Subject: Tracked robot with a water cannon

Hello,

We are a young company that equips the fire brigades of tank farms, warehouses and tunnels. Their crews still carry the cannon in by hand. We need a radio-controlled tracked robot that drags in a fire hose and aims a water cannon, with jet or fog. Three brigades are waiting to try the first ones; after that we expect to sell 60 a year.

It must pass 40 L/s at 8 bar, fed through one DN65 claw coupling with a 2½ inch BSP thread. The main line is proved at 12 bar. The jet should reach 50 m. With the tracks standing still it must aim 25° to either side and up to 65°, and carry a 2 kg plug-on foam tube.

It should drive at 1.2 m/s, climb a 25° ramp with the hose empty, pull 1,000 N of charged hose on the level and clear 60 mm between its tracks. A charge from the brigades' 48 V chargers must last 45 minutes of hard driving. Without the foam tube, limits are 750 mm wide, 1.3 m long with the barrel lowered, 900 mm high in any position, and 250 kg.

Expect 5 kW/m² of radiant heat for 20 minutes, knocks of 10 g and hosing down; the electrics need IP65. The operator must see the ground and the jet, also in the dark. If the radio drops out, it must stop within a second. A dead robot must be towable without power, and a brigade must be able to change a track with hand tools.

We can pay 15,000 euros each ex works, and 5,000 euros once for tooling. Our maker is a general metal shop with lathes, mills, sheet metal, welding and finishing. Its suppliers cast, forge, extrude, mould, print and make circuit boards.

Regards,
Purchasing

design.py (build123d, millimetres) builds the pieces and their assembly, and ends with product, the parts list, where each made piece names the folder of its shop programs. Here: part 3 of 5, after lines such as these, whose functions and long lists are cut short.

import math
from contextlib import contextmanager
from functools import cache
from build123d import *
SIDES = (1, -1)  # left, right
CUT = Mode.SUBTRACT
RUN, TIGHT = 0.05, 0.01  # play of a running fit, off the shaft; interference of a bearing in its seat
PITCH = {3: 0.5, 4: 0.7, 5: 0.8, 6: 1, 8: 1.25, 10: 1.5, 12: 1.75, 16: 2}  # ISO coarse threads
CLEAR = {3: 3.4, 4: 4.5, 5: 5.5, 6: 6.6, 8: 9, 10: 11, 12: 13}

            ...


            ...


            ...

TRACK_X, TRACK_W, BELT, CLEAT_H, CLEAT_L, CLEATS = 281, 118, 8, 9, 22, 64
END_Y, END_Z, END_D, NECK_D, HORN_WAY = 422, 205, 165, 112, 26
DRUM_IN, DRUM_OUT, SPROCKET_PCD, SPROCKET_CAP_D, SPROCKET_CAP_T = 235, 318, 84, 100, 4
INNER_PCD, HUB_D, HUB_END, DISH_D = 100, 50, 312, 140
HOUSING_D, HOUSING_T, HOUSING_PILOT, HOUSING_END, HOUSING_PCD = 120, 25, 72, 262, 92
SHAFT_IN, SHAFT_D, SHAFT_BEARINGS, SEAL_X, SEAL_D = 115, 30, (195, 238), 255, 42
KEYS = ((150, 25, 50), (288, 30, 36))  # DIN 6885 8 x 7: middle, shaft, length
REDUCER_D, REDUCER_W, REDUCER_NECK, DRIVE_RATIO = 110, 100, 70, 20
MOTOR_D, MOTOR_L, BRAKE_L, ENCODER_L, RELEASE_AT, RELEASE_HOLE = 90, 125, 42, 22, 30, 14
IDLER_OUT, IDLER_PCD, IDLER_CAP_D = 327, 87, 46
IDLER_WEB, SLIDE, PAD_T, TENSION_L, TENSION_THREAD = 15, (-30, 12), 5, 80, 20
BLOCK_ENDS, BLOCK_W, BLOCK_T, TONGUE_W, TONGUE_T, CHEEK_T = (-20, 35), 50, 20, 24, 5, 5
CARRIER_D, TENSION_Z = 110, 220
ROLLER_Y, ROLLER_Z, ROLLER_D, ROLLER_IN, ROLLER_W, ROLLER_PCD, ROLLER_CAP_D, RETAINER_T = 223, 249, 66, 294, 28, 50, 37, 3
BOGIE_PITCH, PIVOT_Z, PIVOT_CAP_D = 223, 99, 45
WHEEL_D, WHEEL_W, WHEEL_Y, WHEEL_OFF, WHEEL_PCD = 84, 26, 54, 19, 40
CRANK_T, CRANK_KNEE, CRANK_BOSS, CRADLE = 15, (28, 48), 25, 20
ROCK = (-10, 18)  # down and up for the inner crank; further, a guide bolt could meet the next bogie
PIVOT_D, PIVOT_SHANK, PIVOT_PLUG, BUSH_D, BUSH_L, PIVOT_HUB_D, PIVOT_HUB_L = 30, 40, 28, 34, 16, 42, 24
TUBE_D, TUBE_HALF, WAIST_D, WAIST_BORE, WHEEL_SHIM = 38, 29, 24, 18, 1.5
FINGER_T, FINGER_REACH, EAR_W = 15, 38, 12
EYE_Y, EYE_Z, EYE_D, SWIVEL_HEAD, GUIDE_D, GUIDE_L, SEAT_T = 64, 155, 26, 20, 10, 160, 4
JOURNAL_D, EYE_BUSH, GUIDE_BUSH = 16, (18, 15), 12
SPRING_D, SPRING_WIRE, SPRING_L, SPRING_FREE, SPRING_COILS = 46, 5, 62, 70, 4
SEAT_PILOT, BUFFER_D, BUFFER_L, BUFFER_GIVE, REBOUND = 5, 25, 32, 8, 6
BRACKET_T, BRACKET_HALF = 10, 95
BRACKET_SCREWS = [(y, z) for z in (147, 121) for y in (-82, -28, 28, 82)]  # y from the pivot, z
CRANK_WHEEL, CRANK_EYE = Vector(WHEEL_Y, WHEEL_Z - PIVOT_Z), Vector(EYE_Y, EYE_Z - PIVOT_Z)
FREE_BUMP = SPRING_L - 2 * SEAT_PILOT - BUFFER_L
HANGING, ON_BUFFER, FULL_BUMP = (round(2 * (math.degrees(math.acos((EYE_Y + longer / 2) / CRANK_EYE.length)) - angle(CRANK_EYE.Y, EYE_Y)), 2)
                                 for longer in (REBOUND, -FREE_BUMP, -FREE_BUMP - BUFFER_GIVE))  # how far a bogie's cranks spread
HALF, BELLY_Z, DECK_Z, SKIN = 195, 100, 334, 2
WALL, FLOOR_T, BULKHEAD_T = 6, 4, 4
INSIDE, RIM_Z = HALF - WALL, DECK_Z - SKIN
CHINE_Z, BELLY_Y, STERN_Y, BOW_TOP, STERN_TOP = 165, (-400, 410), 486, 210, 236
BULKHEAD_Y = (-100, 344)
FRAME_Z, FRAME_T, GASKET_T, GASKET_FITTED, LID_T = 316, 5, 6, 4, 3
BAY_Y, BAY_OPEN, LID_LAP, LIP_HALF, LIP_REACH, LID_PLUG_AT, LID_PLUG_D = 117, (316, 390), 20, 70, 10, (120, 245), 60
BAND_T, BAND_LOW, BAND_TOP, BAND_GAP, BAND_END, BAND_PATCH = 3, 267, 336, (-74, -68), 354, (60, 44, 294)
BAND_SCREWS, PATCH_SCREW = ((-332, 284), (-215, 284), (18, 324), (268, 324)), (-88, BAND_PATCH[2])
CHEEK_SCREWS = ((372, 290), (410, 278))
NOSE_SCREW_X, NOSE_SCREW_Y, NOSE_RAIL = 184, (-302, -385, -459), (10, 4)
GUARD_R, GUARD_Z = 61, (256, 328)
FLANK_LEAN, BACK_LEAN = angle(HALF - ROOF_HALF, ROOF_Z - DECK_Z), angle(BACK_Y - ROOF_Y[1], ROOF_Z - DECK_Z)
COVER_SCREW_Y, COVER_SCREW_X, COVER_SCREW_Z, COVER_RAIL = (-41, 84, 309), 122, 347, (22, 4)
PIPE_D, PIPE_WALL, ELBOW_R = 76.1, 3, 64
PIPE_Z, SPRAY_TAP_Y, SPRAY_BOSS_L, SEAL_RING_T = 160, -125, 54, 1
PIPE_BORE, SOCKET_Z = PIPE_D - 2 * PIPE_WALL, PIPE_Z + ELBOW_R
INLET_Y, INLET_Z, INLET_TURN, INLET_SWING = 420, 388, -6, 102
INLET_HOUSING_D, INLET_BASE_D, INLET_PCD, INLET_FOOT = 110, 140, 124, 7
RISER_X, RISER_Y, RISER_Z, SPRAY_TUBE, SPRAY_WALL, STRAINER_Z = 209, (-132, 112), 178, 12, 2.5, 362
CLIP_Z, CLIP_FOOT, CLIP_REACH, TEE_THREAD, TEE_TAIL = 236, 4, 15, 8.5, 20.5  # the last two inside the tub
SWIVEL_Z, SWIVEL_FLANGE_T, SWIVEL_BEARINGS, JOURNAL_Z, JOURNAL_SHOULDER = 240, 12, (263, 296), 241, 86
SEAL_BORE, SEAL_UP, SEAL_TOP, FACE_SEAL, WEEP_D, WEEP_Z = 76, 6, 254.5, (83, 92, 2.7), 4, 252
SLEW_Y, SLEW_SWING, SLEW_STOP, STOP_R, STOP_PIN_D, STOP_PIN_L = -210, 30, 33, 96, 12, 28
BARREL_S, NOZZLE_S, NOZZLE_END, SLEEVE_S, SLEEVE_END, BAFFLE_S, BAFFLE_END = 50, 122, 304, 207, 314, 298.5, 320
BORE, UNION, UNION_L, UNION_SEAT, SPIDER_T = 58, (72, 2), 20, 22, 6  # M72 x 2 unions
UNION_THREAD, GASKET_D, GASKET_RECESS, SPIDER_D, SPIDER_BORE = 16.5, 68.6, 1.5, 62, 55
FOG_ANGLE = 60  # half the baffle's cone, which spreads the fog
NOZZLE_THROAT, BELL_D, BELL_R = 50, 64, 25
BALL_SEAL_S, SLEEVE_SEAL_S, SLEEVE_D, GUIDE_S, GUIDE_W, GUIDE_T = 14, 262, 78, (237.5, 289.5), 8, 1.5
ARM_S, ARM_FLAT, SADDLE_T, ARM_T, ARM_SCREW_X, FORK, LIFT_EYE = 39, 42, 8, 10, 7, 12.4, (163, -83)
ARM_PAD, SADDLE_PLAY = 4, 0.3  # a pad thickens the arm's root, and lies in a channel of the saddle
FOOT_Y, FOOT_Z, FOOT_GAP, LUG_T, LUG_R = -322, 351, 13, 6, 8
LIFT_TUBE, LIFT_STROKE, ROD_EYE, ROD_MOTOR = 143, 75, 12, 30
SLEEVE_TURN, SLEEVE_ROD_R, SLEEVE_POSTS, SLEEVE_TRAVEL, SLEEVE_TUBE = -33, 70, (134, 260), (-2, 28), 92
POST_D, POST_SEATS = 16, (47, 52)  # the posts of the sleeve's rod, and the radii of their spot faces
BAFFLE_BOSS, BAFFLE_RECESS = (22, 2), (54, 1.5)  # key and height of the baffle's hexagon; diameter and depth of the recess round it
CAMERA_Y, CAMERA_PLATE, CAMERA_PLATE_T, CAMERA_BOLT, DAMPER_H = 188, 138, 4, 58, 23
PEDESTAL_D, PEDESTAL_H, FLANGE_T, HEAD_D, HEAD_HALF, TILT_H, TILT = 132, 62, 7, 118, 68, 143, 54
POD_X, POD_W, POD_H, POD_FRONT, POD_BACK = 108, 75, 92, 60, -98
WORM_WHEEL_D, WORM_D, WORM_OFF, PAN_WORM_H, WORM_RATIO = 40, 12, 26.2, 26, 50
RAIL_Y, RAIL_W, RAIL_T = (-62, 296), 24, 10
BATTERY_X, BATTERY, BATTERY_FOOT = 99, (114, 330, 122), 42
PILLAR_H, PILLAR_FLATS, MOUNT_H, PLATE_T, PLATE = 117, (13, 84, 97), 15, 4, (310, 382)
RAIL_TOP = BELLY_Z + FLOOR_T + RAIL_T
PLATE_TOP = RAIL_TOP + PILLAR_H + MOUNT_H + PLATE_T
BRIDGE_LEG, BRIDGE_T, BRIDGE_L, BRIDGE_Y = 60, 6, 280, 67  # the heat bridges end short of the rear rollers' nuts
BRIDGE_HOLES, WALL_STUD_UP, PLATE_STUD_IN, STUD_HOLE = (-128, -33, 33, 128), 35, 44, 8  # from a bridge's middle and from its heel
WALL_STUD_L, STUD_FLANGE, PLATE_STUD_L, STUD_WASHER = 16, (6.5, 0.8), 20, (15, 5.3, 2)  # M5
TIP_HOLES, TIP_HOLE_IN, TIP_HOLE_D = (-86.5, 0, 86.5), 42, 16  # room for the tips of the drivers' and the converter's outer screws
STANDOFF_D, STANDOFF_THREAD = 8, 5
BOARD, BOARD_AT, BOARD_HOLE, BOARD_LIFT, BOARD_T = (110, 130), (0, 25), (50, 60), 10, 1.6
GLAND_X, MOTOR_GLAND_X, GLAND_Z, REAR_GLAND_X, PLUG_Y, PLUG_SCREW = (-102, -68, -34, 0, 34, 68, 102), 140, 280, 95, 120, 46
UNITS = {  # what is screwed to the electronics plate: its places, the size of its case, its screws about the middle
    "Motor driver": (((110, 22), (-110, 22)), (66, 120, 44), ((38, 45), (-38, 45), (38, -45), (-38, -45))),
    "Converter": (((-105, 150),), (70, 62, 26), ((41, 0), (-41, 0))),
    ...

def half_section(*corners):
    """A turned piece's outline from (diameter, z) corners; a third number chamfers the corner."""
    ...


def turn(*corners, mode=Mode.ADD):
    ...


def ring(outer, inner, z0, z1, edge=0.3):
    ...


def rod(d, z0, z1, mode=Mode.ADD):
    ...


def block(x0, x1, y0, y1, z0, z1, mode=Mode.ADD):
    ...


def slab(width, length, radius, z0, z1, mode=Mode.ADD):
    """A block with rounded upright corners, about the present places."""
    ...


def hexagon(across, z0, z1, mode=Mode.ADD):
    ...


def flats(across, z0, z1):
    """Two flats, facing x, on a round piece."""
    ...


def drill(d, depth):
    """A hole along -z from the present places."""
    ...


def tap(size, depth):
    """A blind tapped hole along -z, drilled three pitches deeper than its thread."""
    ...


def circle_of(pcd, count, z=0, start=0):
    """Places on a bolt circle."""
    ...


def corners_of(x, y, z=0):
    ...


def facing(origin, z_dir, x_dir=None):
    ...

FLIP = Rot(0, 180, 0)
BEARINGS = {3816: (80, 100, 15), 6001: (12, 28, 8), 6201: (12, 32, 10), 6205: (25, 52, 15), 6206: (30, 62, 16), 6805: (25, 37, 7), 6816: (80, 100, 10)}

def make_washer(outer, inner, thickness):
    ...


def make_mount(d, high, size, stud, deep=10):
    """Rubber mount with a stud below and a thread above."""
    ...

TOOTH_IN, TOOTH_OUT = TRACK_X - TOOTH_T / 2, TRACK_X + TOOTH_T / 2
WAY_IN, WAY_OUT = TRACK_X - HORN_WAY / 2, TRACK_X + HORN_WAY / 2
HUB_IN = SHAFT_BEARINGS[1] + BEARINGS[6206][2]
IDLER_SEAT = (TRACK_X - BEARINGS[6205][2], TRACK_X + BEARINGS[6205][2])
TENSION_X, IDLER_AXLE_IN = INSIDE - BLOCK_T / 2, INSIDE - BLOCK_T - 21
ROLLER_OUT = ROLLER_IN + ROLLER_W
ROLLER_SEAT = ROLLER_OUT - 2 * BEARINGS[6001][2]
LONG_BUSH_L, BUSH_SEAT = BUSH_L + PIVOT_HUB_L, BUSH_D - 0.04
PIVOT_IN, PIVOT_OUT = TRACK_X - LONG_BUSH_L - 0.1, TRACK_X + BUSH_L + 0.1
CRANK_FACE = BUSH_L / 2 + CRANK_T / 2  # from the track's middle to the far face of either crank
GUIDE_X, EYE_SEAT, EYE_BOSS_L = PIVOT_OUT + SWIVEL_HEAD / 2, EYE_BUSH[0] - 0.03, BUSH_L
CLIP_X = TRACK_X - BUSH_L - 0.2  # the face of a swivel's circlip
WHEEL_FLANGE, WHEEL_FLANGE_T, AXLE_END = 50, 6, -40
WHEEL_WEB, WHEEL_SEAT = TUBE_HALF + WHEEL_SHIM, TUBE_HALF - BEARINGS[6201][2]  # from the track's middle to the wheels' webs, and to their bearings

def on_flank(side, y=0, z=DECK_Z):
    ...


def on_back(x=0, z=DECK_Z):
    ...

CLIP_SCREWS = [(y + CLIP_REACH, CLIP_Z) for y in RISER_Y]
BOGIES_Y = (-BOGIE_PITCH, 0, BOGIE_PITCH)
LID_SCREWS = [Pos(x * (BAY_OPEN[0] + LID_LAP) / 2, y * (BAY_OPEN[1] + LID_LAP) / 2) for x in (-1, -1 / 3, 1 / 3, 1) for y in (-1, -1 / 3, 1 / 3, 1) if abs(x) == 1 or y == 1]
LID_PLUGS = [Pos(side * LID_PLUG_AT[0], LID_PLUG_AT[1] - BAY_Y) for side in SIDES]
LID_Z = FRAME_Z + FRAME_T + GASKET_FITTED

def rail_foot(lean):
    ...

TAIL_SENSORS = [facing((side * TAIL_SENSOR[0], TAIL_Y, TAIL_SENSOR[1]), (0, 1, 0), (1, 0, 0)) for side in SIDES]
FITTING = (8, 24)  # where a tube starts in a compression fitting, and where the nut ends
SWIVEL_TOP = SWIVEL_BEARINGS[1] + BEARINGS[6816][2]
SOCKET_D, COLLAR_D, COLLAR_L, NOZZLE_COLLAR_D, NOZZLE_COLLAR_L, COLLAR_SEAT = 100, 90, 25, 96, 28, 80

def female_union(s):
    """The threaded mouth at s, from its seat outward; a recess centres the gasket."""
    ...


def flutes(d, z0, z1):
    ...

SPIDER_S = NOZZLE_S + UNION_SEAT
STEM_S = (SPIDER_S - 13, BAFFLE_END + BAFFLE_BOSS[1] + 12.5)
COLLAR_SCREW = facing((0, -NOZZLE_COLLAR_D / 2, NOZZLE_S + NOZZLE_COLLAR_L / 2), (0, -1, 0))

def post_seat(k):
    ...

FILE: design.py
def make_nozzle_body():
    """Round all over, so its union may stop at any angle. The sleeve runs on two PTFE rings, one each side of the seal, and clears the metal."""
    d, collar, under_guide = SLEEVE_D - 0.5, NOZZLE_S + NOZZLE_COLLAR_L, SLEEVE_D - 2 * RUN - 2 * GUIDE_T
    groove = lambda floor, start, end: ((d, start), (floor, start), (floor, end), (d, end))
    rear, front = (groove(under_guide, s - 0.1, s + GUIDE_W + 0.1) for s in GUIDE_S)
    bell_s = NOZZLE_END - math.sqrt(BELL_R**2 - (BELL_R - (BELL_D - NOZZLE_THROAT) / 2)**2)
    throat, lip = (NOZZLE_THROAT / 2, bell_s), (BELL_D / 2, NOZZLE_END)
    with BuildPart() as part:
        turn(*female_union(NOZZLE_S), (COLLAR_SEAT - RUN, NOZZLE_S, 0.5), (COLLAR_SEAT - RUN, collar), (86, collar), (86, 166, 0.8), (d, 166), *rear,
             *groove(73.2, SLEEVE_SEAL_S - 2, SLEEVE_SEAL_S + 2), *front, (d, NOZZLE_END, 1), (NOZZLE_THROAT, NOZZLE_END), (NOZZLE_THROAT, 235), (SPIDER_BORE, 220),
             (SPIDER_BORE, SPIDER_S + SPIDER_T), (SPIDER_D, SPIDER_S + SPIDER_T), (SPIDER_D, SPIDER_S))
        with BuildSketch(Plane.XZ):  # the throat opens in a bell, which the water follows up to the gap
            with BuildLine():
                TangentArc(throat, lip, tangent=(0, 1))
                Polyline(lip, (0, NOZZLE_END), (0, bell_s), throat)
            make_face()
        revolve(axis=Axis.Z, mode=CUT)
    return part.part


def make_nozzle_collar():
    """Carries the sleeve's actuator. It turns between two shoulders, is set once the unions are tight, and a set screw locks it"""
    low, high = NOZZLE_S + 0.05, NOZZLE_S + NOZZLE_COLLAR_L - 0.05
    with BuildPart() as part:
        turn((COLLAR_SEAT, low, 0.5), (NOZZLE_COLLAR_D, low, 0.8), (NOZZLE_COLLAR_D, high, 0.8), (COLLAR_SEAT, high, 0.5))
        flutes(NOZZLE_COLLAR_D, low, high)
        post_seat(0)
        with Locations(COLLAR_SCREW):
            drill(6, NOZZLE_COLLAR_D / 4)
    return part.part


def make_guide_ring():
    with BuildPart() as part:
        ring(SLEEVE_D - 2 * RUN, SLEEVE_D - 2 * RUN - 2 * GUIDE_T, 0, GUIDE_W, 0.3)
        block(-1.5, 1.5, 0, SLEEVE_D, 0, GUIDE_W, CUT)
    return part.part


def make_sleeve():
    """Forward, its bore catches the cone of water and leads it 12 mm as a straight jet; back, its lip clears the cone."""
    with BuildPart() as part:
        turn((SLEEVE_D, SLEEVE_S, 1.5), (98, SLEEVE_S, 1), (98, 237), (106, 247), (106, 300), (111, 300, 0.5), (111, SLEEVE_END, 1), (100, SLEEVE_END, 0.8), (99, 301),
             (SLEEVE_D, 301, 1))
        post_seat(1)
    return part.part


def make_spider():
    """Holds the baffle's stem in the stream"""
    with BuildPart() as part:
        with BuildSketch() as plate:
            Circle(SPIDER_D / 2 - 0.15)
            Circle(SPIDER_BORE / 2, mode=CUT)
            Circle(11)
            with PolarLocations(SPIDER_BORE / 4 + 1, 3):
                Rectangle(SPIDER_BORE / 2, 7)
            Circle(10.3 / 2, mode=CUT)
        extrude(amount=SPIDER_T)
    return part.part


def make_stem():
    start, end = STEM_S
    with BuildPart() as part:
        turn((0, start), (10, start, 1), (10, SPIDER_S + SPIDER_T), (16, SPIDER_S + SPIDER_T), (16, BAFFLE_S), (10, BAFFLE_S), (10, end, 1), (0, end))
    return part.part


def make_baffle():
    with BuildPart() as part:
        turn((0, BAFFLE_S), (16, BAFFLE_S), (BORE, BAFFLE_S + (BORE - 16) / 2 / tan(FOG_ANGLE)), (BORE, BAFFLE_END, 0.5), (0, BAFFLE_END))
        rod(BAFFLE_RECESS[0], BAFFLE_END - BAFFLE_RECESS[1], BAFFLE_END, CUT)
        hexagon(BAFFLE_BOSS[0], BAFFLE_END - BAFFLE_RECESS[1], BAFFLE_END + BAFFLE_BOSS[1])
        rod(10.1, BAFFLE_S, BAFFLE_END + BAFFLE_BOSS[1], CUT)
    return part.part


def make_union_gasket():
    return make_washer(GASKET_D, BORE, 2.5)


def make_arm_saddle():
    with BuildPart() as part:
        block(-38, 38, -10, 10, 0, SADDLE_T)
        block(-ARM_HALF - SADDLE_PLAY, ARM_HALF + SADDLE_PLAY, -10, 10, SADDLE_T - ARM_PAD, SADDLE_T, CUT)
        with Locations((ARM_SCREW_X, 0, SADDLE_T), (-ARM_SCREW_X, 0, SADDLE_T)):
            drill(CLEAR[6], SADDLE_T)
    return part.part


ARM_HALF = 20 - FORK / 2  # a 20 mm shoulder reaches the far ear
ARM_TOP = -ARM_FLAT - SADDLE_T


def make_lift_arm():
    """x is s, y is up, z is across."""
    (s, w), under, pad = LIFT_EYE, ARM_TOP - ARM_T, ARM_TOP + ARM_PAD
    with BuildPart() as part:
        with BuildSketch() as side:
            Polygon((ARM_S - 10, pad), (ARM_S - 10, under), (s - 13, under), (s - 7, w - 8), (s + 8, w - 8), (s + 8, ARM_TOP), (ARM_S + 24, ARM_TOP), (ARM_S + 12, pad), align=None)
            fillet([v for v in side.vertices() if v.X > ARM_S], 6.5)
        extrude(amount=ARM_HALF, both=True)
        block(s - 30, s + 10, w - 10, under - 7, -FORK / 2, FORK / 2, CUT)
        with Locations((s, w)):
            rod(6, 0, ARM_HALF, CUT)
            rod(5, -ARM_HALF, 0, CUT)
        with Locations(*[facing((ARM_S, pad, side * ARM_SCREW_X), (0, 1, 0)) for side in SIDES]):
            drill(CLEAR[6], ARM_PAD + ARM_T)
    return part.part


def post(k):
    with BuildPart() as part:
        ring(POST_D, CLEAR[5], 0, SLEEVE_ROD_R - ROD_EYE / 2 - POST_SEATS[k])
    return part.part


def make_rear_post():
    return post(0)


def make_front_post():
    return post(1)


PISTON, ROD_GUIDE, ROD_OUT = 8, 6, 18  # in a push rod: its nut, the guide in the tube's end, the eye's least reach


LIFT_LEAD, SLEEVE_LEAD, RELIEF_L = facing((0, ROD_MOTOR + 14.5, 26), (0, 1, 0)), facing((0, ROD_MOTOR, 14), (0, 0, -1)), 8


def make_push_rod_case(tube, stroke, eye, lead_out):
    """From its rear eye along z; the motor lies beside the tube toward +y."""
    motor_end = min(tube - 6, 98)
    with BuildPart() as part:
        Cylinder(7, ROD_EYE, rotation=(0, 90, 0))
        block(-ROD_EYE / 2, ROD_EYE / 2, -7, 7, 0, 14)
        with Locations((0, ROD_MOTOR / 2)):
            for z0, z1, less in ((14, 20, 0), (20, 20.6, 1), (20.6, 32, 0)):  # the gear case, its seam and its cover
                slab(30 - less, ROD_MOTOR + 29 - less, 11, z0, z1)
        with Locations((0, ROD_MOTOR + 9.5)):
            rod(5.5, 12, 14)
        block(-0.75, 0.75, 15, ROD_MOTOR + 5, 14, 15, CUT)  # grooves in the gear case's back
        for side in SIDES:
            block(side * 10, side * 11.5, 13, 21, 14, 15, CUT)
        with Locations(lead_out):
            add(Solid.make_cone(4.5, 3.2, RELIEF_L))
        slab(28, 26, 5, 32, tube - 4)
        with Locations((14.5, 0), (-14.5, 0)):
            rod(6, 34, tube - 6, CUT)
        slab(29, 27, 5, tube - 4, tube)
        with Locations((0, ROD_MOTOR)):
            rod(28, 32, motor_end)
            rod(9, 32, motor_end + 3)
            with Locations((0, 10), (0, -10)):
                rod(5, motor_end, motor_end + 1.5)
        rod(16, tube - ROD_GUIDE, tube, CUT)
        rod(19, tube - ROD_GUIDE - PISTON - stroke, tube - ROD_GUIDE, CUT)
        Cylinder(eye / 2, ROD_EYE, rotation=(0, 90, 0), mode=CUT)
    return part.part


def make_push_rod(length, eye):
    """From its eye along -z to its nut."""
    with BuildPart() as part:
        rod(16 - RUN, -length, -9)
        rod(18.8, -length, PISTON - length)
        block(-ROD_EYE / 2, ROD_EYE / 2, -5, 5, -10, 0)
        Cylinder(7.5, ROD_EYE, rotation=(0, 90, 0))
        Cylinder(eye / 2, ROD_EYE, rotation=(0, 90, 0), mode=CUT)
    return part.part


# ---------------------------------------------------------------- pan-tilt camera: z = 0 is its flange's underside

PAN_BEARINGS, TILT_BEARING, STEPPER, STEPPER_W = (40, 55), 58, (21, 55), 42  # NEMA 17, 34 long
WORM_HALF, SPUR_W, PAN_STEPPER_BACK = 10, 4, 5  # the pan stepper stands back behind a pair of spur wheels
HEAD_FLOOR = PEDESTAL_H + 1


def make_camera_plate():
    with BuildPart() as part:
        slab(CAMERA_PLATE, CAMERA_PLATE, 12, 0, CAMERA_PLATE_T)
        rod(70, 0, CAMERA_PLATE_T, CUT)
        with Locations(*corners_of(CAMERA_BOLT, CAMERA_BOLT, CAMERA_PLATE_T)):
            drill(CLEAR[8], CAMERA_PLATE_T)
    return part.part


def make_pedestal():
    with BuildPart() as part:
        slab(CAMERA_PLATE, CAMERA_PLATE, 12, 0, FLANGE_T)
        turn((0, FLANGE_T), (PEDESTAL_D + 4, FLANGE_T), (PEDESTAL_D, FLANGE_T + 3), (PEDESTAL_D, PEDESTAL_H, 1), (0, PEDESTAL_H))
        turn((0, 0), (20, 0), (20, 4), (PEDESTAL_D - 4, 4), (PEDESTAL_D - 4, PEDESTAL_H - 4), (46, PEDESTAL_H - 4), (46, PAN_BEARINGS[0]), (37, PAN_BEARINGS[0]),
             (37, PAN_BEARINGS[0] + 7), (34, PAN_BEARINGS[0] + 7), (34, PAN_BEARINGS[1]), (37, PAN_BEARINGS[1]), (37, PEDESTAL_H), (0, PEDESTAL_H), mode=CUT)
        block(-8, 8, -STEPPER[1] - PAN_STEPPER_BACK, -STEPPER[0] - PAN_STEPPER_BACK, 4, PAN_WORM_H - STEPPER_W / 2)
        for side in SIDES:  # the pan worm's bearings
            with Locations((WORM_OFF, side * (WORM_HALF + 3.1), PAN_WORM_H)):
                block(-6, 6, -3, 3, 4 - PAN_WORM_H, 6)
                Cylinder(5 / 2, 6, rotation=(90, 0, 0), mode=CUT)
        with Locations(*corners_of(CAMERA_BOLT, CAMERA_BOLT, FLANGE_T)):
            drill(CLEAR[8], FLANGE_T)
            drill(17, 3)
    return part.part


def make_pan_spindle():
    """Carries the head's floor and the tilt motor's post"""
    with BuildPart() as part:
        turn((13, PAN_WORM_H - 8), (25, PAN_WORM_H - 8), (25, PEDESTAL_H), (28, PEDESTAL_H), (28, HEAD_FLOOR), (119, HEAD_FLOOR), (119, HEAD_FLOOR + 4), (13, HEAD_FLOOR + 4))
        block(-10, 10, -WORM_OFF - 10, 10 - WORM_OFF, HEAD_FLOOR + 4, TILT_H - STEPPER[1])
    return part.part


def make_worm_wheel():
    with BuildPart() as part:
        ring(WORM_WHEEL_D, 25, -5, 5, 1)
    return part.part


def make_stepper():
    """It holds 0.3 N m and gives 0.22 at 500 rpm; along z from the worm's middle"""
    with BuildPart() as part:
        slab(STEPPER_W, STEPPER_W, 9, *STEPPER)
        rod(5, *STEPPER, CUT)
        rod(21, STEPPER[0] + 4, STEPPER[1] - 4, CUT)
    return part.part


def stepper_rotor(nose):
    rod(5 - RUN, nose, STEPPER[1] - 1)
    rod(20.4, STEPPER[0] + 4.1, STEPPER[1] - 4.1)


def make_worm():
    """On the tilt stepper's rotor"""
    with BuildPart() as part:
        rod(WORM_D, -WORM_HALF, WORM_HALF)
        stepper_rotor(WORM_HALF)
    return part.part


def make_pan_worm():
    """With a spur wheel on its end"""
    with BuildPart() as part:
        rod(WORM_D, -WORM_HALF, WORM_HALF)
        rod(5 - RUN, -WORM_HALF - 7, STEPPER[0])
        rod(WORM_OFF - 0.2, STEPPER[0], STEPPER[0] + SPUR_W)
    return part.part


def make_pan_rotor():
    """Its pinion turns the pan worm, one to one"""
    nose = STEPPER[0] - PAN_STEPPER_BACK
    with BuildPart() as part:
        rod(WORM_OFF - 0.2, nose, nose + SPUR_W)
        stepper_rotor(nose)
    return part.part


def make_slip_ring():
    """Its brushes stand in the pedestal"""
    with BuildPart() as part:
        turn((0, 4), (24, 4), (24, 7), (14, 7), (14, PAN_WORM_H - 9), (8.2, PAN_WORM_H - 9), (8.2, 8), (0, 8))
    return part.part


def make_slip_ring_rotor():
    with BuildPart() as part:
        turn((0, 8.2), (8, 8.2), (8, PAN_WORM_H - 8), (13, PAN_WORM_H - 8), (13, PAN_WORM_H + 10), (0, PAN_WORM_H + 10))
    return part.part


def head_form(less):
    """Neck and cross drum of the head, drawn in by less."""
    with BuildPart() as part:
        turn((0, HEAD_FLOOR - less), (PEDESTAL_D - 6 - 2 * less, HEAD_FLOOR - less), (PEDESTAL_D - 6 - 2 * less, HEAD_FLOOR + 22), (HEAD_D - 10 - 2 * less, TILT_H), (0, TILT_H))
        with Locations(facing((0, 0, TILT_H), (1, 0, 0), (0, 0, -1))):
            add(Solid.revolve(half_section((0, less * 3 - HEAD_HALF), (HEAD_D - 2 * less, less * 3 - HEAD_HALF, 4), (HEAD_D - 2 * less, HEAD_HALF - less * 3, 4), (0, HEAD_HALF - less * 3)).face(), 360, Axis.Z))
    return part.part


def make_head_shell():
    """One half; the other is the same, turned round."""
    with BuildPart() as part:
        add(head_form(0))
        add(head_form(3.5), mode=CUT)
        split(bisect_by=Plane.YZ.offset(0.6))
        with Locations(facing((0, 0, TILT_H), (1, 0, 0), (0, 0, 1))):
            rod(37, 40, TILT_BEARING + 7, CUT)
            rod(27, 40, HEAD_HALF, CUT)
            with Locations(Rot(0, 0, 42) * Pos(HEAD_D / 2 + 2.5, 0), Rot(0, 0, -42) * Pos(HEAD_D / 2 + 2.5, 0)):
                rod(10, 11, HEAD_HALF, CUT)  # channels to the screws that close the shells
            with Locations(Rot(0, 0, -42) * Pos(HEAD_D / 2, 0)):
                rod(4.5, 10, 14)
        with Locations(*[facing((0, side * (PEDESTAL_D / 2 - 2), HEAD_FLOOR + 28), (1, 0, 0)) for side in SIDES]):
            rod(9, 8, 40, CUT)
        with Locations(facing((0, PEDESTAL_D / 2 - 4, HEAD_FLOOR + 28), (1, 0, 0))):
            rod(4.5, 7, 11)
    return part.part


def make_tilt_shaft():
    """Hollow, for the pods' leads"""
    with BuildPart() as part:
        ring(25, 15, -HEAD_HALF - 1, HEAD_HALF + 1)
        with Locations(*[facing((0, 0, side * 32), (0, 1, 0), (0, 0, 1)) for side in SIDES]):
            slab(30, 10, 4.9, 0, 13, CUT)
    return part.part


def pod_section(width, height, z0, z1, mode=Mode.ADD):
    """A round with two flats."""
    with BuildSketch(Plane.XY.offset(z0)) as sketch:
        Circle(height / 2)
        Rectangle(width, 2 * height, mode=Mode.INTERSECT)
    extrude(sketch.sketch, amount=z1 - z0, mode=mode)


def pod(side):
    """z is the line of sight, from the tilt axis."""
    inward = facing((0, 0, 0), (-side, 0, 0))
    with BuildPart() as part:
        pod_section(POD_W, POD_H, POD_BACK + 5, POD_FRONT - 6)
        pod_section(POD_W + 2, POD_H + 2, POD_BACK, POD_BACK + 5)
        with Locations(inward):
            rod(84, 18, POD_X - HEAD_HALF - 1)
        for z in (POD_FRONT - 22, POD_BACK + 22):  # screws of the inner slides
            with Locations(facing((side * POD_W / 2, 0, z), (side, 0, 0)), facing((0, POD_H / 2, z), (0, 1, 0)), facing((0, -POD_H / 2, z), (0, -1, 0))):
                rod(5, -1, 2)
        pod_section(POD_W - 6, POD_H - 6, POD_BACK + 4, POD_FRONT, CUT)
        with Locations(inward):
            rod(15, 18, POD_X, CUT)
    return part.part


POD_WINDOWS = ((32, 31), (58, 68))


def pod_face(side):
    with BuildPart() as part:
        pod_section(POD_W - 1, POD_H - 1, POD_FRONT - 6, POD_FRONT - 4.8)
        pod_section(POD_W + 2, POD_H + 2, POD_FRONT - 4.8, POD_FRONT)
        pod_section(*POD_WINDOWS[side < 0], POD_FRONT - 6, POD_FRONT, CUT)
        with Locations(*corners_of(POD_W / 2 - 4, POD_H / 2 - 23, POD_FRONT)):
            drill(4.5, 2)
        if side > 0:  # light sensor, and the plug of a wiper's shaft
            with Locations((0, POD_H / 2 - 11, POD_FRONT)):
                drill(4.5, 3)
            with Locations((0, 12 - POD_H / 2, POD_FRONT)):
                rod(8, 0, 1)
    return part.part


def pod_window(side):
    with BuildPart() as part:
        pod_section(*POD_WINDOWS[side < 0], POD_FRONT - 5, POD_FRONT - 1.5)
    return part.part


def make_zoom_module():
    with BuildPart() as part:
        slab(50, 58, 6, POD_BACK + 4, -30)
        rod(40, -30, POD_FRONT - 8)
    return part.part


def make_infrared_lamp():
    with BuildPart() as part:
        turn((0, POD_BACK + 4), (44, POD_BACK + 4), (44, 14), (56, 24), (56, POD_FRONT - 8), (50, POD_FRONT - 8), (20, 26), (0, 26))
    return part.part


def make_camera_board():
    """The camera's own decoder and stepper drivers, upright on the head's floor"""
    with BuildPart() as part:
        block(-32, 32, 30, 31.6, HEAD_FLOOR + 4, HEAD_FLOOR + 54)
        block(-26, 26, 24, 30, HEAD_FLOOR + 14, HEAD_FLOOR + 44)
    return part.part


# ---------------------------------------------------------------- sealed bay

PLUS_POLE, MINUS_POLE, POLE_H = (29, 18), (-29, 14), 96  # each pole: x, diameter


def make_battery():
    """Steel-cased pack with its management board inside; both poles are at its +y end, and each takes only its own plug."""
    width, length, high = BATTERY
    with BuildPart() as part:
        slab(width, length, 5, 0, high)
        with Locations(*corners_of(BATTERY_FOOT, (RAIL_Y[1] - RAIL_Y[0]) / 2)):
            slab(20, 22, 2, 0, 4)
        for side in SIDES:
            block(side * (BATTERY_FOOT - 10), side * (BATTERY_FOOT + 10), -length / 2 - 8, length / 2 + 8, 0, 4)
        with Locations(*corners_of(BATTERY_FOOT, (RAIL_Y[1] - RAIL_Y[0]) / 2, 4)):
            drill(CLEAR[6], 4)
        for x, d in (PLUS_POLE, MINUS_POLE):
            with Locations(facing((x, length / 2, POLE_H), (0, 1, 0))):
                rod(d, 0, 12)
    return part.part


def make_pillar():
    with BuildPart() as part:
        turn((0, -9), (6, -9, 0.6), (6, -2), (4.6, -2), (4.6, 0), (16, 0, 0.3), (16, PILLAR_H, 0.5), (0, PILLAR_H))
        flats(*PILLAR_FLATS)
        with Locations((0, 0, PILLAR_H)):
            tap(6, 12)
    return part.part


PILLARS = [Pos(side * BATTERY_X, RAIL_Y[1]) for side in SIDES]  # they prop the plate's tail, under the breakers
UNIT_SCREWS = [Pos(x + u, y + v) for places, _, screws in UNITS.values() for x, y in places for u, v in screws]
STANDOFFS = [Pos(*BOARD_AT) * at for at in corners_of(*BOARD_HOLE)]
BRIDGES = {side: facing((side * INSIDE, BRIDGE_Y, PLATE_TOP - PLATE_T - BRIDGE_T), (0, side, 0), (-side, 0, 0)) for side in SIDES}
WALL_STUDS = [facing((0, WALL_STUD_UP, z), (1, 0, 0), (0, 0, 1)) for z in BRIDGE_HOLES]
PLATE_STUDS = {  # one bridge serves either side, and its hole beside the driver stays empty
    side: [Pos(side * (INSIDE - PLATE_STUD_IN), BRIDGE_Y + y) for y in BRIDGE_HOLES if y != BRIDGE_HOLES[1]] for side in SIDES}


def make_heat_bridge():
    """Stock angle that carries the electronics plate and leads its heat into the tub's side; x points inward from its heel, y up"""
    with BuildPart() as part:
        with BuildSketch():
            Rectangle(BRIDGE_LEG, BRIDGE_T, align=Align.MIN)
            Rectangle(BRIDGE_T, BRIDGE_LEG, align=Align.MIN)
        extrude(amount=BRIDGE_L / 2, both=True)
        with Locations(*WALL_STUDS):
            rod(STUD_HOLE, 0, BRIDGE_T, CUT)
        with Locations(*[facing((PLATE_STUD_IN, BRIDGE_T, z), (0, 1, 0)) for z in BRIDGE_HOLES]):
            drill(5, BRIDGE_T)
        with Locations(*[facing((TIP_HOLE_IN, BRIDGE_T, z), (0, 1, 0)) for z in TIP_HOLES]):
            drill(TIP_HOLE_D, BRIDGE_T)
    return part.part


def make_electronics_plate():
    """Spreads the heat of drivers, converter and radios to the bridges; the studs' wide holes take up the welded tub's scatter. x and y are the robot's."""
    with BuildPart() as part:
        with Locations((0, BAY_Y)):
            slab(*PLATE, 6, -PLATE_T, 0)
        with Locations(*PILLARS):
            drill(CLEAR[6], PLATE_T)
        with Locations(*[at for side in SIDES for at in PLATE_STUDS[side]]):
            drill(STUD_HOLE, PLATE_T)
        with Locations(*UNIT_SCREWS):
            drill(4, PLATE_T)
        with Locations(*STANDOFFS):
            drill(3, PLATE_T)
    return part.part


def make_unit(name):
    """A bought case with its feet; drivers and converter are finned."""
    _, (width, length, high), screws = UNITS[name]
    with BuildPart() as part:
        slab(width, length, 3, 0, high)
        with Locations(*screws):
            slab(14, 14, 2, 0, 3)
            rod(CLEAR[4], 0, 3, CUT)
        if name == "Fuse holder":
            block(-4, 4, -3, 9, high, high + 12)  # the breaker's lever
        if name in ("Motor driver", "Converter"):
            with GridLocations(8, 0, int(width // 8) - 1, 1):
                block(-2, 2, -length, length, high - 6, high, CUT)
    return part.part


def make_standoff():
    """Of rubber: it keeps the hull's knocks from the bare board."""
    return make_mount(STANDOFF_D, BOARD_LIFT, 3, PLATE_T, STANDOFF_THREAD)


def make_control_board():
    with BuildPart() as part:
        slab(*BOARD, 3, 0, BOARD_T)
        with Locations(*corners_of(*BOARD_HOLE, BOARD_T)):
            drill(3.2, BOARD_T)
    return part.part


PLUG_LOW, PLUG_TOP = -LID_T - 9, 44


def make_lid_socket():
    with BuildPart() as part:
        slab(2 * PLUG_SCREW + 12, 40, 4, 0, 3)
        slab(72, 30, 3, PLUG_LOW, 18)
        with Locations((PLUG_SCREW, 0, 3), (-PLUG_SCREW, 0, 3)):
            drill(CLEAR[3], 3)
    return part.part


def make_cover_plug():
    with BuildPart() as part:
        slab(78, 36, 6, 6, PLUG_TOP)
        slab(71.94, 29.94, 2.97, 6, 18, CUT)
    return part.part


# ---------------------------------------------------------------- putting it together: each call places copies and is a step of the assembly

PLACES, BODIES, JOINS, BENCHES = {}, {"hull": []}, [], [[]]
JOINTS, STOPS, LOOPS, COUPLES, SPRINGS, BENDS = [], [], [], [], [], []
HAND = {1: "left", -1: "right"}
X, Y, Z = Vector(1, 0, 0), Vector(0, 1, 0), Vector(0, 0, 1)
CAP, BUTTON = "ISO4762", "ISO7380"
SCREW_NAMES = {CAP: "Cap screw", BUTTON: "Button screw"}


def triple(v):
    return [round(c, 4) + 0.0 for c in v]


def point(at, *local):
    return (at * Pos(*local)).position


def heading(at, way=Z):
    return point(at, way) - at.position


def place(piece, body, at):
    PLACES.setdefault(piece, []).append(at)
    BODIES.setdefault(body, []).append(f"{piece}-{len(PLACES[piece])}")
    return BODIES[body][-1]


def step(names, *moves):
    """moves lead from the copies' place outward; the first thing on a bench needs none."""
    way_in = {"path": [triple(m) for m in moves]} if len(moves) > 1 else {"from": triple(moves[0].normalized()), "travel": round(moves[0].length, 1)}
    BENCHES[-1].append({"put": names, **(way_in if BENCHES[-1] else {})})


def join(kind, name, *others):
    JOINS.extend([name, other, kind] for other in others)


def fit(piece, body, *places, way=Z * 60, before=(), **joins):
    """Copies that come from `way` in their own frame, after the moves `before`; each is joined to the copies named: weld=[...], press=[...]."""
    names, batches = [place(piece, body, at) for at in places], {}
    for name, at in zip(names, places):
        batches.setdefault(tuple(triple(heading(at, way))), []).append(name)
        for kind, others in joins.items():
            join(kind, name, *([others] if isinstance(others, str) else others))
    for move, batch in batches.items():
        step(batch, Vector(move), *before)
    return names if len(names) > 1 else names[0]


def fit_unit(parts, *moves):
    """The parts of one bought unit, each as (piece, body, place)."""
    names = [place(*part) for part in parts]
    step(names, *moves)
    return names


def bolt(standard, size, length, body, *places, before=()):
    return fit(f"{SCREW_NAMES[standard]} M{size}x{length}", body, *places, way=Z * (length + 4), before=before)


def bolt_on_washers(length, body, *places):
    fit("Washer M6", body, *[at * Pos(0, 0, -1.6) for at in places], way=Z * 30)
    bolt(CAP, 6, length, body, *places)


def bolt_sealed(size, length, *places):
    fit(f"Sealing washer M{size}", "hull", *places, way=Z * 10)
    bolt(CAP, size, length, "hull", *[at * Pos(0, 0, 1) for at in places])


def lock_nut(size, body, *places, way=Z * 20, before=()):
    return fit(f"Lock nut M{size}", body, *places, way=way, before=before)


def nuts_on_washers(*places, before=()):
    fit("Thick washer M5", "hull", *places, way=Z * 50, before=before)
    lock_nut(5, "hull", *[at * Pos(0, 0, STUD_WASHER[2]) for at in places], way=Z * 50, before=before)


def bearing(number, shaft_body, housing_body, at, way=Z * 60, shaft=None, seat=None):
    inner, outer = fit_unit([(f"Inner ring {number}", shaft_body, at), (f"Outer ring {number}", housing_body, at)], heading(at, way))
    JOINS.extend([ring, other, "press"] for ring, other in ((inner, shaft), (outer, seat)) if other)


@contextmanager
def bench(name, *moves):
    """What is fitted inside is built aside, and then goes in as one."""
    BENCHES.append([])
    yield
    steps = BENCHES.pop()
    BENCHES[-1].append({"group": name, "steps": steps})
    step([f"@{name}"], *moves)
    if len(BENCHES[-1]) == 2:
        BENCHES[-1][-1] = {"put": [f"@{name}"]}


def joint(kind, name, on, moves, at, axis=Z, **words):
    JOINTS.append({"name": name, "type": kind, "on": on, "moves": moves, "at": triple(at.position), "axis": triple(heading(at, axis)), **words})


def stop(name, at, *between):
    STOPS.append({"joint": name, "at": at, "between": between})


def copies(piece, shape):
    return [at * shape for at in PLACES[piece]]


def axle(side, y, z, ahead=None):
    """Places along a cross axis by their distance from the robot's middle; z points outward."""
    return lambda out: facing((side * out, y, z), (side, 0, 0), ahead or (0, side, 0))


def upright(side, inner, thickness, y=0, z=0):
    """For a plate drawn in the robot's y and z."""
    return facing((inner if side > 0 else -inner - thickness, y, z), X, Y)


def across(y, z=0, x=0):
    """For a plate drawn in the robot's x and z; its z points forward."""
    return facing((x, y, z), -Y, X)


def on_track(side, wheel, tyre):
    k = SIDES.index(side) + 1
    COUPLES.append({"follows": wheel, "drive": f"{HAND[side]} track", "between": [tyre, f"Sprocket-{k}"], "belt": f"Track-{k}"})


def weld_tub():
    """The stainless main line is welded into the steel with 309L filler. Nothing on it is machined after welding; it is tested at 12 bar between blind flanges before the tub is coated."""
    floor = fit("Tub floor", "hull", Pos())
    with bench("main line", Z * 300):
        pipe = fit("Main pipe", "hull", facing((0, SLEW_Y + ELBOW_R, PIPE_Z), Y, X))
        front = fit("Front bulkhead", "hull", across(BULKHEAD_Y[0] + BULKHEAD_T), way=Z * 80, weld=[pipe, floor])
        rear = fit("Rear bulkhead", "hull", across(BULKHEAD_Y[1] + BULKHEAD_T), way=Z * -60, weld=[pipe, floor])
        fit("Spray boss", "hull", SPRAY_BOSS, weld=pipe)
        fit("Drain boss", "hull", DRAIN_BOSS, weld=pipe)
        for name, y, toward in (("Slew socket", SLEW_Y, Y), ("Inlet socket", INLET_Y, -Y)):
            fit(name, "hull", Pos(0, y, SOCKET_Z), weld=fit("Elbow", "hull", facing((0, y, SOCKET_Z), -Z, toward), way=X * -60, weld=pipe))
        fit("Monitor stand", "hull", Pos(), way=Y * -200, weld=["Slew socket-1", floor])
    fit("Battery rail", "hull", *[Pos(0, y, BELLY_Z + FLOOR_T) for y in RAIL_Y], way=X * 360, weld=floor)
    sides = [fit("Tub side", "hull", upright(side, INSIDE, WALL), way=Z * 60 * side, weld=[floor, front, rear]) for side in SIDES]
    for side, wall in zip(SIDES, sides):  # by capacitor discharge, through a template: the wall stays tight, and unmarked outside
        fit("Weld stud", "hull", *[BRIDGES[side] * at for at in WALL_STUDS], way=Z * 30, weld=wall)
    fit("Bay frame", "hull", Pos(0, BAY_Y, FRAME_Z), weld=[*sides, front, rear])
    fit("Lid lip", "hull", Pos(), weld=front)
    fit("Slew stop", "hull", *[Pos(0, SLEW_Y, FRAME_Z + FRAME_T - LUG_T / 2) * Rot(0, 90 - 90 * side, 0) for side in SIDES], way=Y * -30, weld=front)
    for side, wall in zip(SIDES, sides):
        fit("Thrust pad", "hull", facing((side * TENSION_X, STERN_Y, TENSION_Z), Y, X), way=Z * 20, weld=[floor, wall])
        fit("Nose rail", "hull", Pos(side * NOSE_SCREW_X, 0, 0), weld=wall)
        fit("Side rail", "hull", on_flank(side) * Pos(0, rail_foot(FLANK_LEAN), -SKIN - COVER_RAIL[1] / 2) * Rot(0, 90 - 90 * side, 0), way=Y * 60, weld=wall)
    fit("Back rail", "hull", on_back() * Pos(0, rail_foot(BACK_LEAN), -SKIN - COVER_RAIL[1] / 2), way=Y * 60, weld=rear)


def fit_roller(side, y):
    at, body = axle(side, y, ROLLER_Z), f"{HAND[side]} {'front' if y < 0 else 'rear'} roller"
    fit("Roller axle", "hull", at(HALF))
    lock_nut(12, "hull", at(INSIDE) * FLIP, way=Z * 35, before=[Z * 110])
    with bench(body, X * 60 * side):
        roller = fit("Roller", body, at(ROLLER_IN))
        for k in (0, 1):
            bearing(6001, "hull", body, at(ROLLER_SEAT + k * BEARINGS[6001][2]), seat=roller)
        fit("Roller retainer", body, at(ROLLER_OUT))
        bolt(CAP, 3, 10, body, *[at(ROLLER_OUT + RETAINER_T) * hole for hole in circle_of(ROLLER_PCD, 6)])
    fit("Roller cap", "hull", at(ROLLER_OUT))
    bolt(BUTTON, 5, 16, "hull", at(ROLLER_OUT + RETAINER_T + 4))
    joint("hinge", body, "hull", body, at(ROLLER_IN), Z * side)
    on_track(side, body, roller)

def fit_drive(side):
    at, body, rotor = axle(side, -END_Y, END_Z, -Y), f"{HAND[side]} sprocket", f"{HAND[side]} rotor"
    motor = facing((side * (INSIDE - REDUCER_W / 2), REDUCER_NECK - END_Y, END_Z), Y, -X)
    _, output, _, magnet, _, _ = fit_unit(
        [("Reducer", "hull", at(INSIDE) * Rot(0, 0, 180)), ("Reducer output", body, at(INSIDE)), ("Motor stator", "hull", motor), ("Motor rotor", rotor, motor),
         ("Motor brake", "hull", motor * Pos(0, 0, MOTOR_L) * Rot(0, 0, 90 + 90 * side)), ("Motor encoder", "hull", motor * Pos(0, 0, MOTOR_L + BRAKE_L))], X * -11.7 * side, Z * 220)
    keys = [at(middle) * facing((d / 2 - 4, 0, 0), X, Z) for middle, d, _ in KEYS]
    with bench(f"{body} shaft", X * 100 * side):
        housing = fit("Bearing housing", "hull", at(HALF))
        bearing(6206, body, "hull", at(SHAFT_BEARINGS[0]), Z * -30, seat=housing)
        fit("Drive shaft", body, at(SHAFT_IN), way=Z * -140)
        fit("Shaft spacer", body, at(SHAFT_BEARINGS[0] + BEARINGS[6206][2]), way=Z * 110)
        bearing(6206, body, "hull", at(SHAFT_BEARINGS[1]), Z * 90, seat=housing)
        fit("Lip seal", "hull", at(SEAL_X), way=Z * 70, press=housing)
        for key, (_, _, length) in zip(keys, KEYS):
            fit(f"Key 8x7x{length}", body, key, way=Z * 20)
    bolt(CAP, 8, 35, "hull", *[at(HALF + HOUSING_T - 9) * hole for hole in circle_of(HOUSING_PCD, 4, 0, 45)])
    with bench(body, X * 90 * side):
        fit("Sprocket hub", body, at(HUB_IN))
        fit("Sprocket", body, at(TOOTH_IN), way=Z * -50)
        fit("Inner drum", body, at(DRUM_IN), way=Z * -40)
        bolt_on_washers(30, body, *[at(TOOTH_IN - 20) * hole * FLIP for hole in circle_of(INNER_PCD, 3, 0, 30)])
        fit("Outer drum", body, at(WAY_OUT), way=Z * 30)
    fit("Shaft washer", body, at(HUB_END))
    bolt(CAP, 8, 20, body, at(HUB_END + 4))
    fit("Sprocket cap", body, at(DRUM_OUT))
    bolt(CAP, 6, 45, body, *[at(DRUM_OUT + SPROCKET_CAP_T) * hole for hole in circle_of(SPROCKET_PCD, 6)])
    joint("hinge", f"{HAND[side]} track", "hull", body, at(TRACK_X), Z * side)
    joint("hinge", rotor, "hull", rotor, motor)
    COUPLES.append({"follows": rotor, "drive": f"{HAND[side]} track", "ratio": DRIVE_RATIO * side, "between": [magnet, output], "unit": True})


def fit_idler(side):
    at, body, slide, screw = axle(side, END_Y, END_Z), *(f"{HAND[side]} {name}" for name in ("idler", "idler slide", "tensioner"))
    tensioner = fit("Tension block", slide, axle(side, END_Y, END_Z, Y)(INSIDE - BLOCK_T), way=Z * -8, before=[Z * 160])
    fit("Idler carrier", slide, at(HALF))
    fit("Idler axle", slide, at(IDLER_AXLE_IN), way=Z * 90)
    lock_nut(16, slide, at(INSIDE - BLOCK_T) * FLIP, way=Z * 24, before=[Z * 140])
    head = facing((side * TENSION_X, STERN_Y, TENSION_Z), Y, Z)
    lock_nut(10, screw, head * Pos(0, 0, -FLOOR_T - 0.2) * FLIP, way=X * -90)
    draw = fit("Tension screw", screw, head * Pos(0, 0, PAD_T), way=Z * (TENSION_L + 4))
    with bench(body, X * 80 * side):
        wheel = fit("Outer idler", body, at(WAY_IN))
        for k in (1, 0):
            bearing(6205, slide, body, at(IDLER_SEAT[0] + k * BEARINGS[6205][2]), Z * -60, seat=wheel)
        fit("Inner idler", body, at(DRUM_IN), way=Z * -30)
        on_track(side, body, wheel)
        bolt_on_washers(65, body, *[at(IDLER_OUT - 7) * hole for hole in circle_of(IDLER_PCD, 6)])
    fit("Idler cap", slide, at(IDLER_SEAT[1]))
    bolt(BUTTON, 8, 50, slide, at(IDLER_OUT + 5))
    joint("slide", slide, "hull", slide, Pos(side * HALF, END_Y, END_Z), Y, range=SLIDE)
    joint("hinge", screw, "hull", screw, head, range=[round(-end / PITCH[10] * 360) for end in SLIDE[::-1]], holds_by=[draw, tensioner])
    joint("hinge", body, slide, body, at(TRACK_X), Z * side)
    COUPLES.append({"follows": slide, "drive": screw, "ratio": -PITCH[10] / 360, "between": [tensioner, draw]})
    for end in SLIDE:
        stop(slide, end, tensioner, f"Tub side-{SIDES.index(side) + 1}")


def fit_crank(side, at, way, arm, wheels):
    """One crank of the bogie about `at`, with its pair of wheels; way is 1 for the outer and -1 for the inner."""
    hub, eye = (lambda z, spot=spot: at(TRACK_X + z) * Pos(way * spot.X, spot.Y) for spot in (CRANK_WHEEL, CRANK_EYE))
    with bench(arm, X * 90 * side):
        plate = at(TRACK_X + way * BUSH_L / 2) * Rot(0, 90 - 90 * way, 0)
        crank = fit("Crank", arm, plate)
        tube = fit("Wheel tube", arm, hub(0), way=Vector(way * sin(CRADLE), -cos(CRADLE)) * 30, weld=crank)
        boss = fit("Eye boss", arm, plate * Pos(CRANK_EYE) * Pos(0, 0, -CRANK_T / 2 - EYE_BOSS_L), way=Z * -30, weld=crank)
        if way < 0:
            sleeve = fit("Pivot hub", arm, at(TRACK_X - CRANK_FACE - PIVOT_HUB_L), way=Z * -30, weld=crank)
            fit("Long pivot bush", arm, at(TRACK_X - LONG_BUSH_L), way=Z * -50, press=[crank, sleeve])
        else:
            fit("Pivot bush", arm, at(TRACK_X), press=crank)
        fit("Eye bush", arm, eye(-BUSH_L), way=Z * -20, press=crank if way < 0 else boss)
        fit("Eye bush", arm, eye(BUSH_L - EYE_BUSH[1]), way=Z * 20, press=boss if way < 0 else crank)
        bearing(6201, wheels, arm, hub(WHEEL_SEAT), Z * 20, seat=tube)
        with bench(wheels, X * 80 * side):
            fit("Wheel axle", wheels, hub(0))
            tyre = fit("Road wheel", wheels, hub(WHEEL_OFF))
            bolt(CAP, 4, 8, wheels, *[hub(WHEEL_OFF + WHEEL_W - 5.5) * hole for hole in circle_of(WHEEL_PCD, 6)])
        fit("Wheel spacer", wheels, hub(0), way=Z * -70)
        bearing(6201, wheels, arm, hub(-TUBE_HALF), Z * -40, seat=tube)
        fit("Wheel shim", wheels, hub(-WHEEL_WEB), way=Z * -20)
        fit("Inner road wheel", wheels, hub(-WHEEL_OFF - WHEEL_W), way=Z * -40)
        fit("Thick washer M6", wheels, hub(AXLE_END - 0.5) * FLIP, way=Z * 20)
        bolt(BUTTON, 6, 12, wheels, hub(AXLE_END - 3.5) * FLIP)
    joint("hinge", wheels, arm, wheels, hub(0), Z * side)
    on_track(side, wheels, tyre)


def fit_bogie(side, y):
    """It rocks on its pivot, so both pairs of wheels share the load, and its cranks spread against the spring and at last the buffer."""
    at, bogie = axle(side, y, PIVOT_Z), f"{HAND[side]} bogie {BOGIES_Y.index(y) + 1}"
    inner, outer, guide, slider = (f"{bogie} {name}" for name in ("inner crank", "outer crank", "guide", "slider"))
    with bench(f"{bogie} bracket", X * 30 * side):
        bracket = fit("Bogie bracket", "hull", at(HALF))
        pin = fit("Pivot pin", "hull", at(HALF + BRACKET_T), weld=bracket)  # with 309L filler
        finger = fit("Stop finger", "hull", at(HALF + BRACKET_T) * facing((FINGER_T / 2, 0, 0), -X, Z), way=Y * 30, weld=[pin, bracket])
    bolt(CAP, 6, 16, "hull", *[at(HALF + BRACKET_T) * Pos(u, z - PIVOT_Z) for u, z in BRACKET_SCREWS])
    joint("hinge", f"{bogie} rock", "hull", inner, at(TRACK_X), -Z, range=ROCK)
    joint("hinge", f"{bogie} spread", inner, outer, at(TRACK_X), range=[HANGING, FULL_BUMP])
    fit_crank(side, at, -1, inner, f"{bogie} inner wheels")
    fit_crank(side, at, 1, outer, f"{bogie} outer wheels")
    fit("Pivot cap", "hull", at(PIVOT_OUT))
    bolt(BUTTON, 8, 16, "hull", at(PIVOT_OUT + 5))
    eye = lambda way, x=GUIDE_X: at(x) * Pos(way * EYE_Y, CRANK_EYE.Y)
    along = lambda way, reach: at(GUIDE_X) * facing((way * reach, CRANK_EYE.Y, 0), X * -way, Z)
    with bench(f"{bogie} strut", X * 45 * side):
        head = fit("Guide bolt", guide, along(1, -EYE_Y - SWIVEL_HEAD / 2 - REBOUND))
        with bench(slider, heading(along(-1, 0)) * GUIDE_L):
            sliding = fit("Sliding swivel", slider, eye(-1))
            fit("Guide bush", slider, along(-1, EYE_Y + SWIVEL_HEAD / 2), way=Z * -25, press=sliding)
        seat = fit("Spring seat", slider, along(-1, SPRING_L / 2), way=Z * 150)
        buffer = fit("Buffer", guide, along(1, SPRING_L / 2 - SEAT_PILOT), way=Z * -100, press=head)
        spring = fit("Spring", "hull", along(1, SPRING_L / 2), way=Z * -120)
        fit("Spring seat", guide, along(1, SPRING_L / 2), way=Z * -70)
        fit("Fixed swivel", guide, eye(1), way=X * 35)
        fit("Jam nut", guide, along(-1, -EYE_Y - SWIVEL_HEAD / 2), way=Z * 15)
    for way, body in ((1, guide), (-1, slider)):
        fit("Swivel circlip", body, eye(way, CLIP_X - 1), way=Z * -8, before=[Z * 25])
    for end in ROCK:
        stop(f"{bogie} rock", end, f"Pivot hub-{len(PLACES['Pivot hub'])}", finger)
    stop(f"{bogie} spread", HANGING, sliding, head)
    stop(f"{bogie} spread", ON_BUFFER, seat, buffer)
    joint("hinge", guide, outer, guide, eye(1))
    joint("slide", slider, guide, slider, along(1, EYE_Y), range=[-FREE_BUMP - BUFFER_GIVE, REBOUND])
    BENDS.append([buffer, seat])
    LOOPS.append({"between": [slider, inner], "at": triple(eye(-1).position), "axis": triple(X)})
    SPRINGS.append({"copy": spring, "from": [guide, triple(along(1, SPRING_L / 2).position)], "to": [slider, triple(along(-1, SPRING_L / 2).position)]})


def fit_tracks():
    # With the idler's slide forward each endless track has 54 of slack, and its horns need 46 to pass the idler's rim.
    for side in SIDES:
        BENCHES[-1].append({"put": [place("Track", "hull", Pos(side * TRACK_X, 0, 0))], "in_place": "wound"})


def fit_bay():
    packs = [Pos(side * BATTERY_X, BAY_Y, RAIL_TOP) for side in SIDES]
    fit("Pillar", "hull", *[Pos(0, 0, RAIL_TOP) * at for at in PILLARS], way=Z * 230)
    fit("Battery", "hull", *packs, way=Z * 240)
    for foot in corners_of(BATTERY_FOOT, (RAIL_Y[1] - RAIL_Y[0]) / 2, 4):
        bolt(CAP, 6, 12, "hull", *[pack * foot for pack in packs], before=[Y * math.copysign(5, foot.position.Y), Z * 130])
    fit("Plate mount", "hull", *[Pos(0, 0, RAIL_TOP + PILLAR_H) * at for at in PILLARS], way=Z * 120)
    top = Pos(0, 0, PLATE_TOP)
    # Heat goes from drivers and converter through plate and bridges into the tub's sides, with thermal paste of 2 W/m K in each of the three joints
    for side, at in BRIDGES.items():
        with bench(f"{HAND[side]} heat bridge", X * -40 * side, Z * 100):
            bridge = fit("Heat bridge", "hull", at)
            fit("Clinch stud", "hull", *[top * Pos(0, 0, -PLATE_T - BRIDGE_T) * stud for stud in PLATE_STUDS[side]], way=Z * -30, press=bridge)  # flush below: no tip points at a pack
        nuts_on_washers(*[at * stud * Pos(0, 0, BRIDGE_T) for stud in WALL_STUDS], before=[Z * 100])
    with bench("electronics", Z * 100):
        fit("Electronics plate", "hull", top)
        for name, (places, _, _) in UNITS.items():
            fit(name, "hull", *[top * Pos(*at) for at in places])
        bolt(CAP, 4, 8, "hull", *[top * Pos(0, 0, 3) * at for at in UNIT_SCREWS])
        fit("Standoff", "hull", *[top * at for at in STANDOFFS])
        fit("Control board", "hull", top * Pos(*BOARD_AT, BOARD_LIFT))
        bolt(CAP, 3, 6, "hull", *[top * Pos(0, 0, BOARD_LIFT + BOARD_T) * at for at in STANDOFFS])
    nuts_on_washers(*[top * at for side in SIDES for at in PLATE_STUDS[side]])
    bolt(CAP, 6, 12, "hull", *[top * at for at in PILLARS])
    lid, under_lip = Pos(0, BAY_Y, LID_Z), Y * (LIP_REACH + 1)
    fit("Lid gasket", "hull", lid * Pos(0, 0, -(GASKET_T + GASKET_FITTED) / 2), way=under_lip, before=[Z * 60])
    fit("Gasket spacer", "hull", *[lid * Pos(0, 0, -GASKET_FITTED) * at for at in LID_SCREWS], way=Z * 10)
    fit("Lid", "hull", lid, way=under_lip, before=[Z * (LID_T + SKIN + 0.5), -under_lip, Z * 60])
    bolt_sealed(5, 14, *[lid * Pos(0, 0, LID_T) * at for at in LID_SCREWS])
    fit("Lid plug", "hull", *[lid * Pos(0, 0, LID_T) * at for at in LID_PLUGS], way=Z * 10)
    fit("Lid socket", "hull", LID_SOCKET)
    bolt_sealed(3, 8, *[LID_SOCKET * Pos(side * PLUG_SCREW, 0, 3) for side in SIDES])
    fit("Cover plug", "hull", LID_SOCKET, press="Lid socket-1")


def fit_spray():
    with bench("bands", Z * 90):
        cross = fit("Tail band", "hull", across(BAND_END))
        for side in SIDES:
            rear = fit("Rear band", "hull", upright(side, HALF, BAND_T), way=Z * 30 * side, weld=cross)
            patch = fit("Band patch", "hull", upright(side, HALF + BAND_T, SKIN, sum(BAND_GAP) / 2, BAND_PATCH[2]), way=Z * 30 * side, weld=rear)
            fit("Front band", "hull", upright(side, HALF, BAND_T), way=Z * -30 * side, weld=patch)
    for side in SIDES:
        bolt(BUTTON, 5, 10, "hull", *[axle(side, y, z)(HALF + BAND_T) for y, z in BAND_SCREWS])
        bolt(BUTTON, 5, 10, "hull", axle(side, *PATCH_SCREW)(HALF + BAND_T + SKIN))
        front, rear = (Pos(side * RISER_X, y, RISER_Z) for y in RISER_Y)
        inlet = fit(f"{HAND[side].title()} spray tee", "hull", front, way=X * 50 * side)
        fit("Tee nut", "hull", axle(side, RISER_Y[0], RISER_Z)(INSIDE) * FLIP, way=Z * 25)
        tube = fit("Spray rail", "hull", front * Rot(-90, 0, 0) * Pos(0, 0, FITTING[0]), way=Z * 20, crimp=inlet)
        corner = fit("Spray elbow", "hull", rear * Rot(0, 0, 180), way=Y * -20, crimp=tube)
        for at, foot, screw in zip((front, rear), (inlet, corner), CLIP_SCREWS):
            y = at.position.Y
            with bench(f"{HAND[side]} {'front' if y < 0 else 'rear'} riser", Z * 20):
                riser = fit("Riser", "hull", at * Pos(0, 0, FITTING[0]), crimp=foot)
                fit("Tube clip", "hull", upright(side, HALF, 0, y, CLIP_Z) * Rot(90 - 90 * side, 0, 0), way=Y * -100 * side)
            bolt(BUTTON, 5, 10, "hull", axle(side, *screw)(HALF + CLIP_FOOT))
            fit("Spray head", "hull", Pos(side * RISER_X, y, STRAINER_Z) * Rot(0, 0, 0 if side > 0 and y > 0 else -90), way=Z * 30, crimp=riser)


def fit_swivel(level, body, journal, housing, fit_housing):
    """Closes a swivel from below, on the bench: upper bearing, housing, thrust bearing, retaining ring, seals and their sleeve."""
    bearing(6816, body, "hull", level(SWIVEL_BEARINGS[1]), Z * -90, shaft=journal, seat=f"{housing}-1")
    fit_housing()
    bearing(3816, body, "hull", level(SWIVEL_BEARINGS[0]), Z * -60, shaft=journal, seat=f"{housing}-1")
    fit("Retaining ring", body, level(SWIVEL_BEARINGS[0] - 2.4), way=Z * -40)
    seal = fit("O-ring 71x3", body, level(JOURNAL_Z + SEAL_UP), way=Z * -30)
    sleeve = fit("Seal sleeve", "hull", level(SWIVEL_Z), way=Z * -30)
    fit("O-ring 83x3.5", "hull", level(SWIVEL_Z - FACE_SEAL[2] / 2), way=Z * -10)
    return [seal, sleeve]


def fit_inlet():
    turned, base = Pos(0, INLET_Y) * Rot(0, 0, INLET_TURN), Pos(0, INLET_Y, SWIVEL_Z)
    mouth, level = turned * facing((0, ELBOW_R, INLET_Z), Y, X), lambda z: turned * Pos(0, 0, z)
    with bench("inlet", Z * 10, Y * 30, Z * 90):
        spigot = fit("Inlet spigot", "inlet", level(JOURNAL_Z))
        elbow = fit("Inlet elbow", "inlet", level(INLET_Z - ELBOW_R) * Rot(0, 0, 90), weld=spigot)
        fit("Inlet nipple", "inlet", mouth, weld=elbow)
        drag = fit_swivel(level, "inlet", spigot, "Inlet housing", lambda: fit("Inlet housing", "hull", base, way=Z * -90))
    for at in circle_of(INLET_PCD, 4, INLET_FOOT, 45):
        bolt(CAP, 8, 20, "hull", base * at, before=[X * math.copysign(30, at.position.X), Z * 170])
    with bench("tail", Y * 170):
        tail = fit("Tail", "hull", Pos())
        guard = fit("Inlet guard", "hull", Pos(0, INLET_Y, GUARD_Z[0]), way=Z * 100, weld=tail)
        fit("Guard lip", "hull", Pos(0, INLET_Y, GUARD_Z[1]), weld=guard)
        fit("Range sensor", "hull", *TAIL_SENSORS, way=Z * 30)
        fit("Panel nut", "hull", *[at * BEHIND for at in TAIL_SENSORS], way=Z * 20)
    bolt(BUTTON, 5, 8, "hull", *[axle(side, y, z)(HALF + SKIN) for side in SIDES for y, z in CHEEK_SCREWS])
    fit("Hose coupling", "inlet", mouth * Pos(0, 0, 6), way=Z * 40)
    ends = [side * INLET_SWING - INLET_TURN for side in (-1, 1)]
    joint("hinge", "inlet swivel", "hull", "inlet", level(SWIVEL_TOP), range=ends, holds_by=drag)
    for end in ends:
        stop("inlet swivel", end, spigot, "Inlet housing-1")
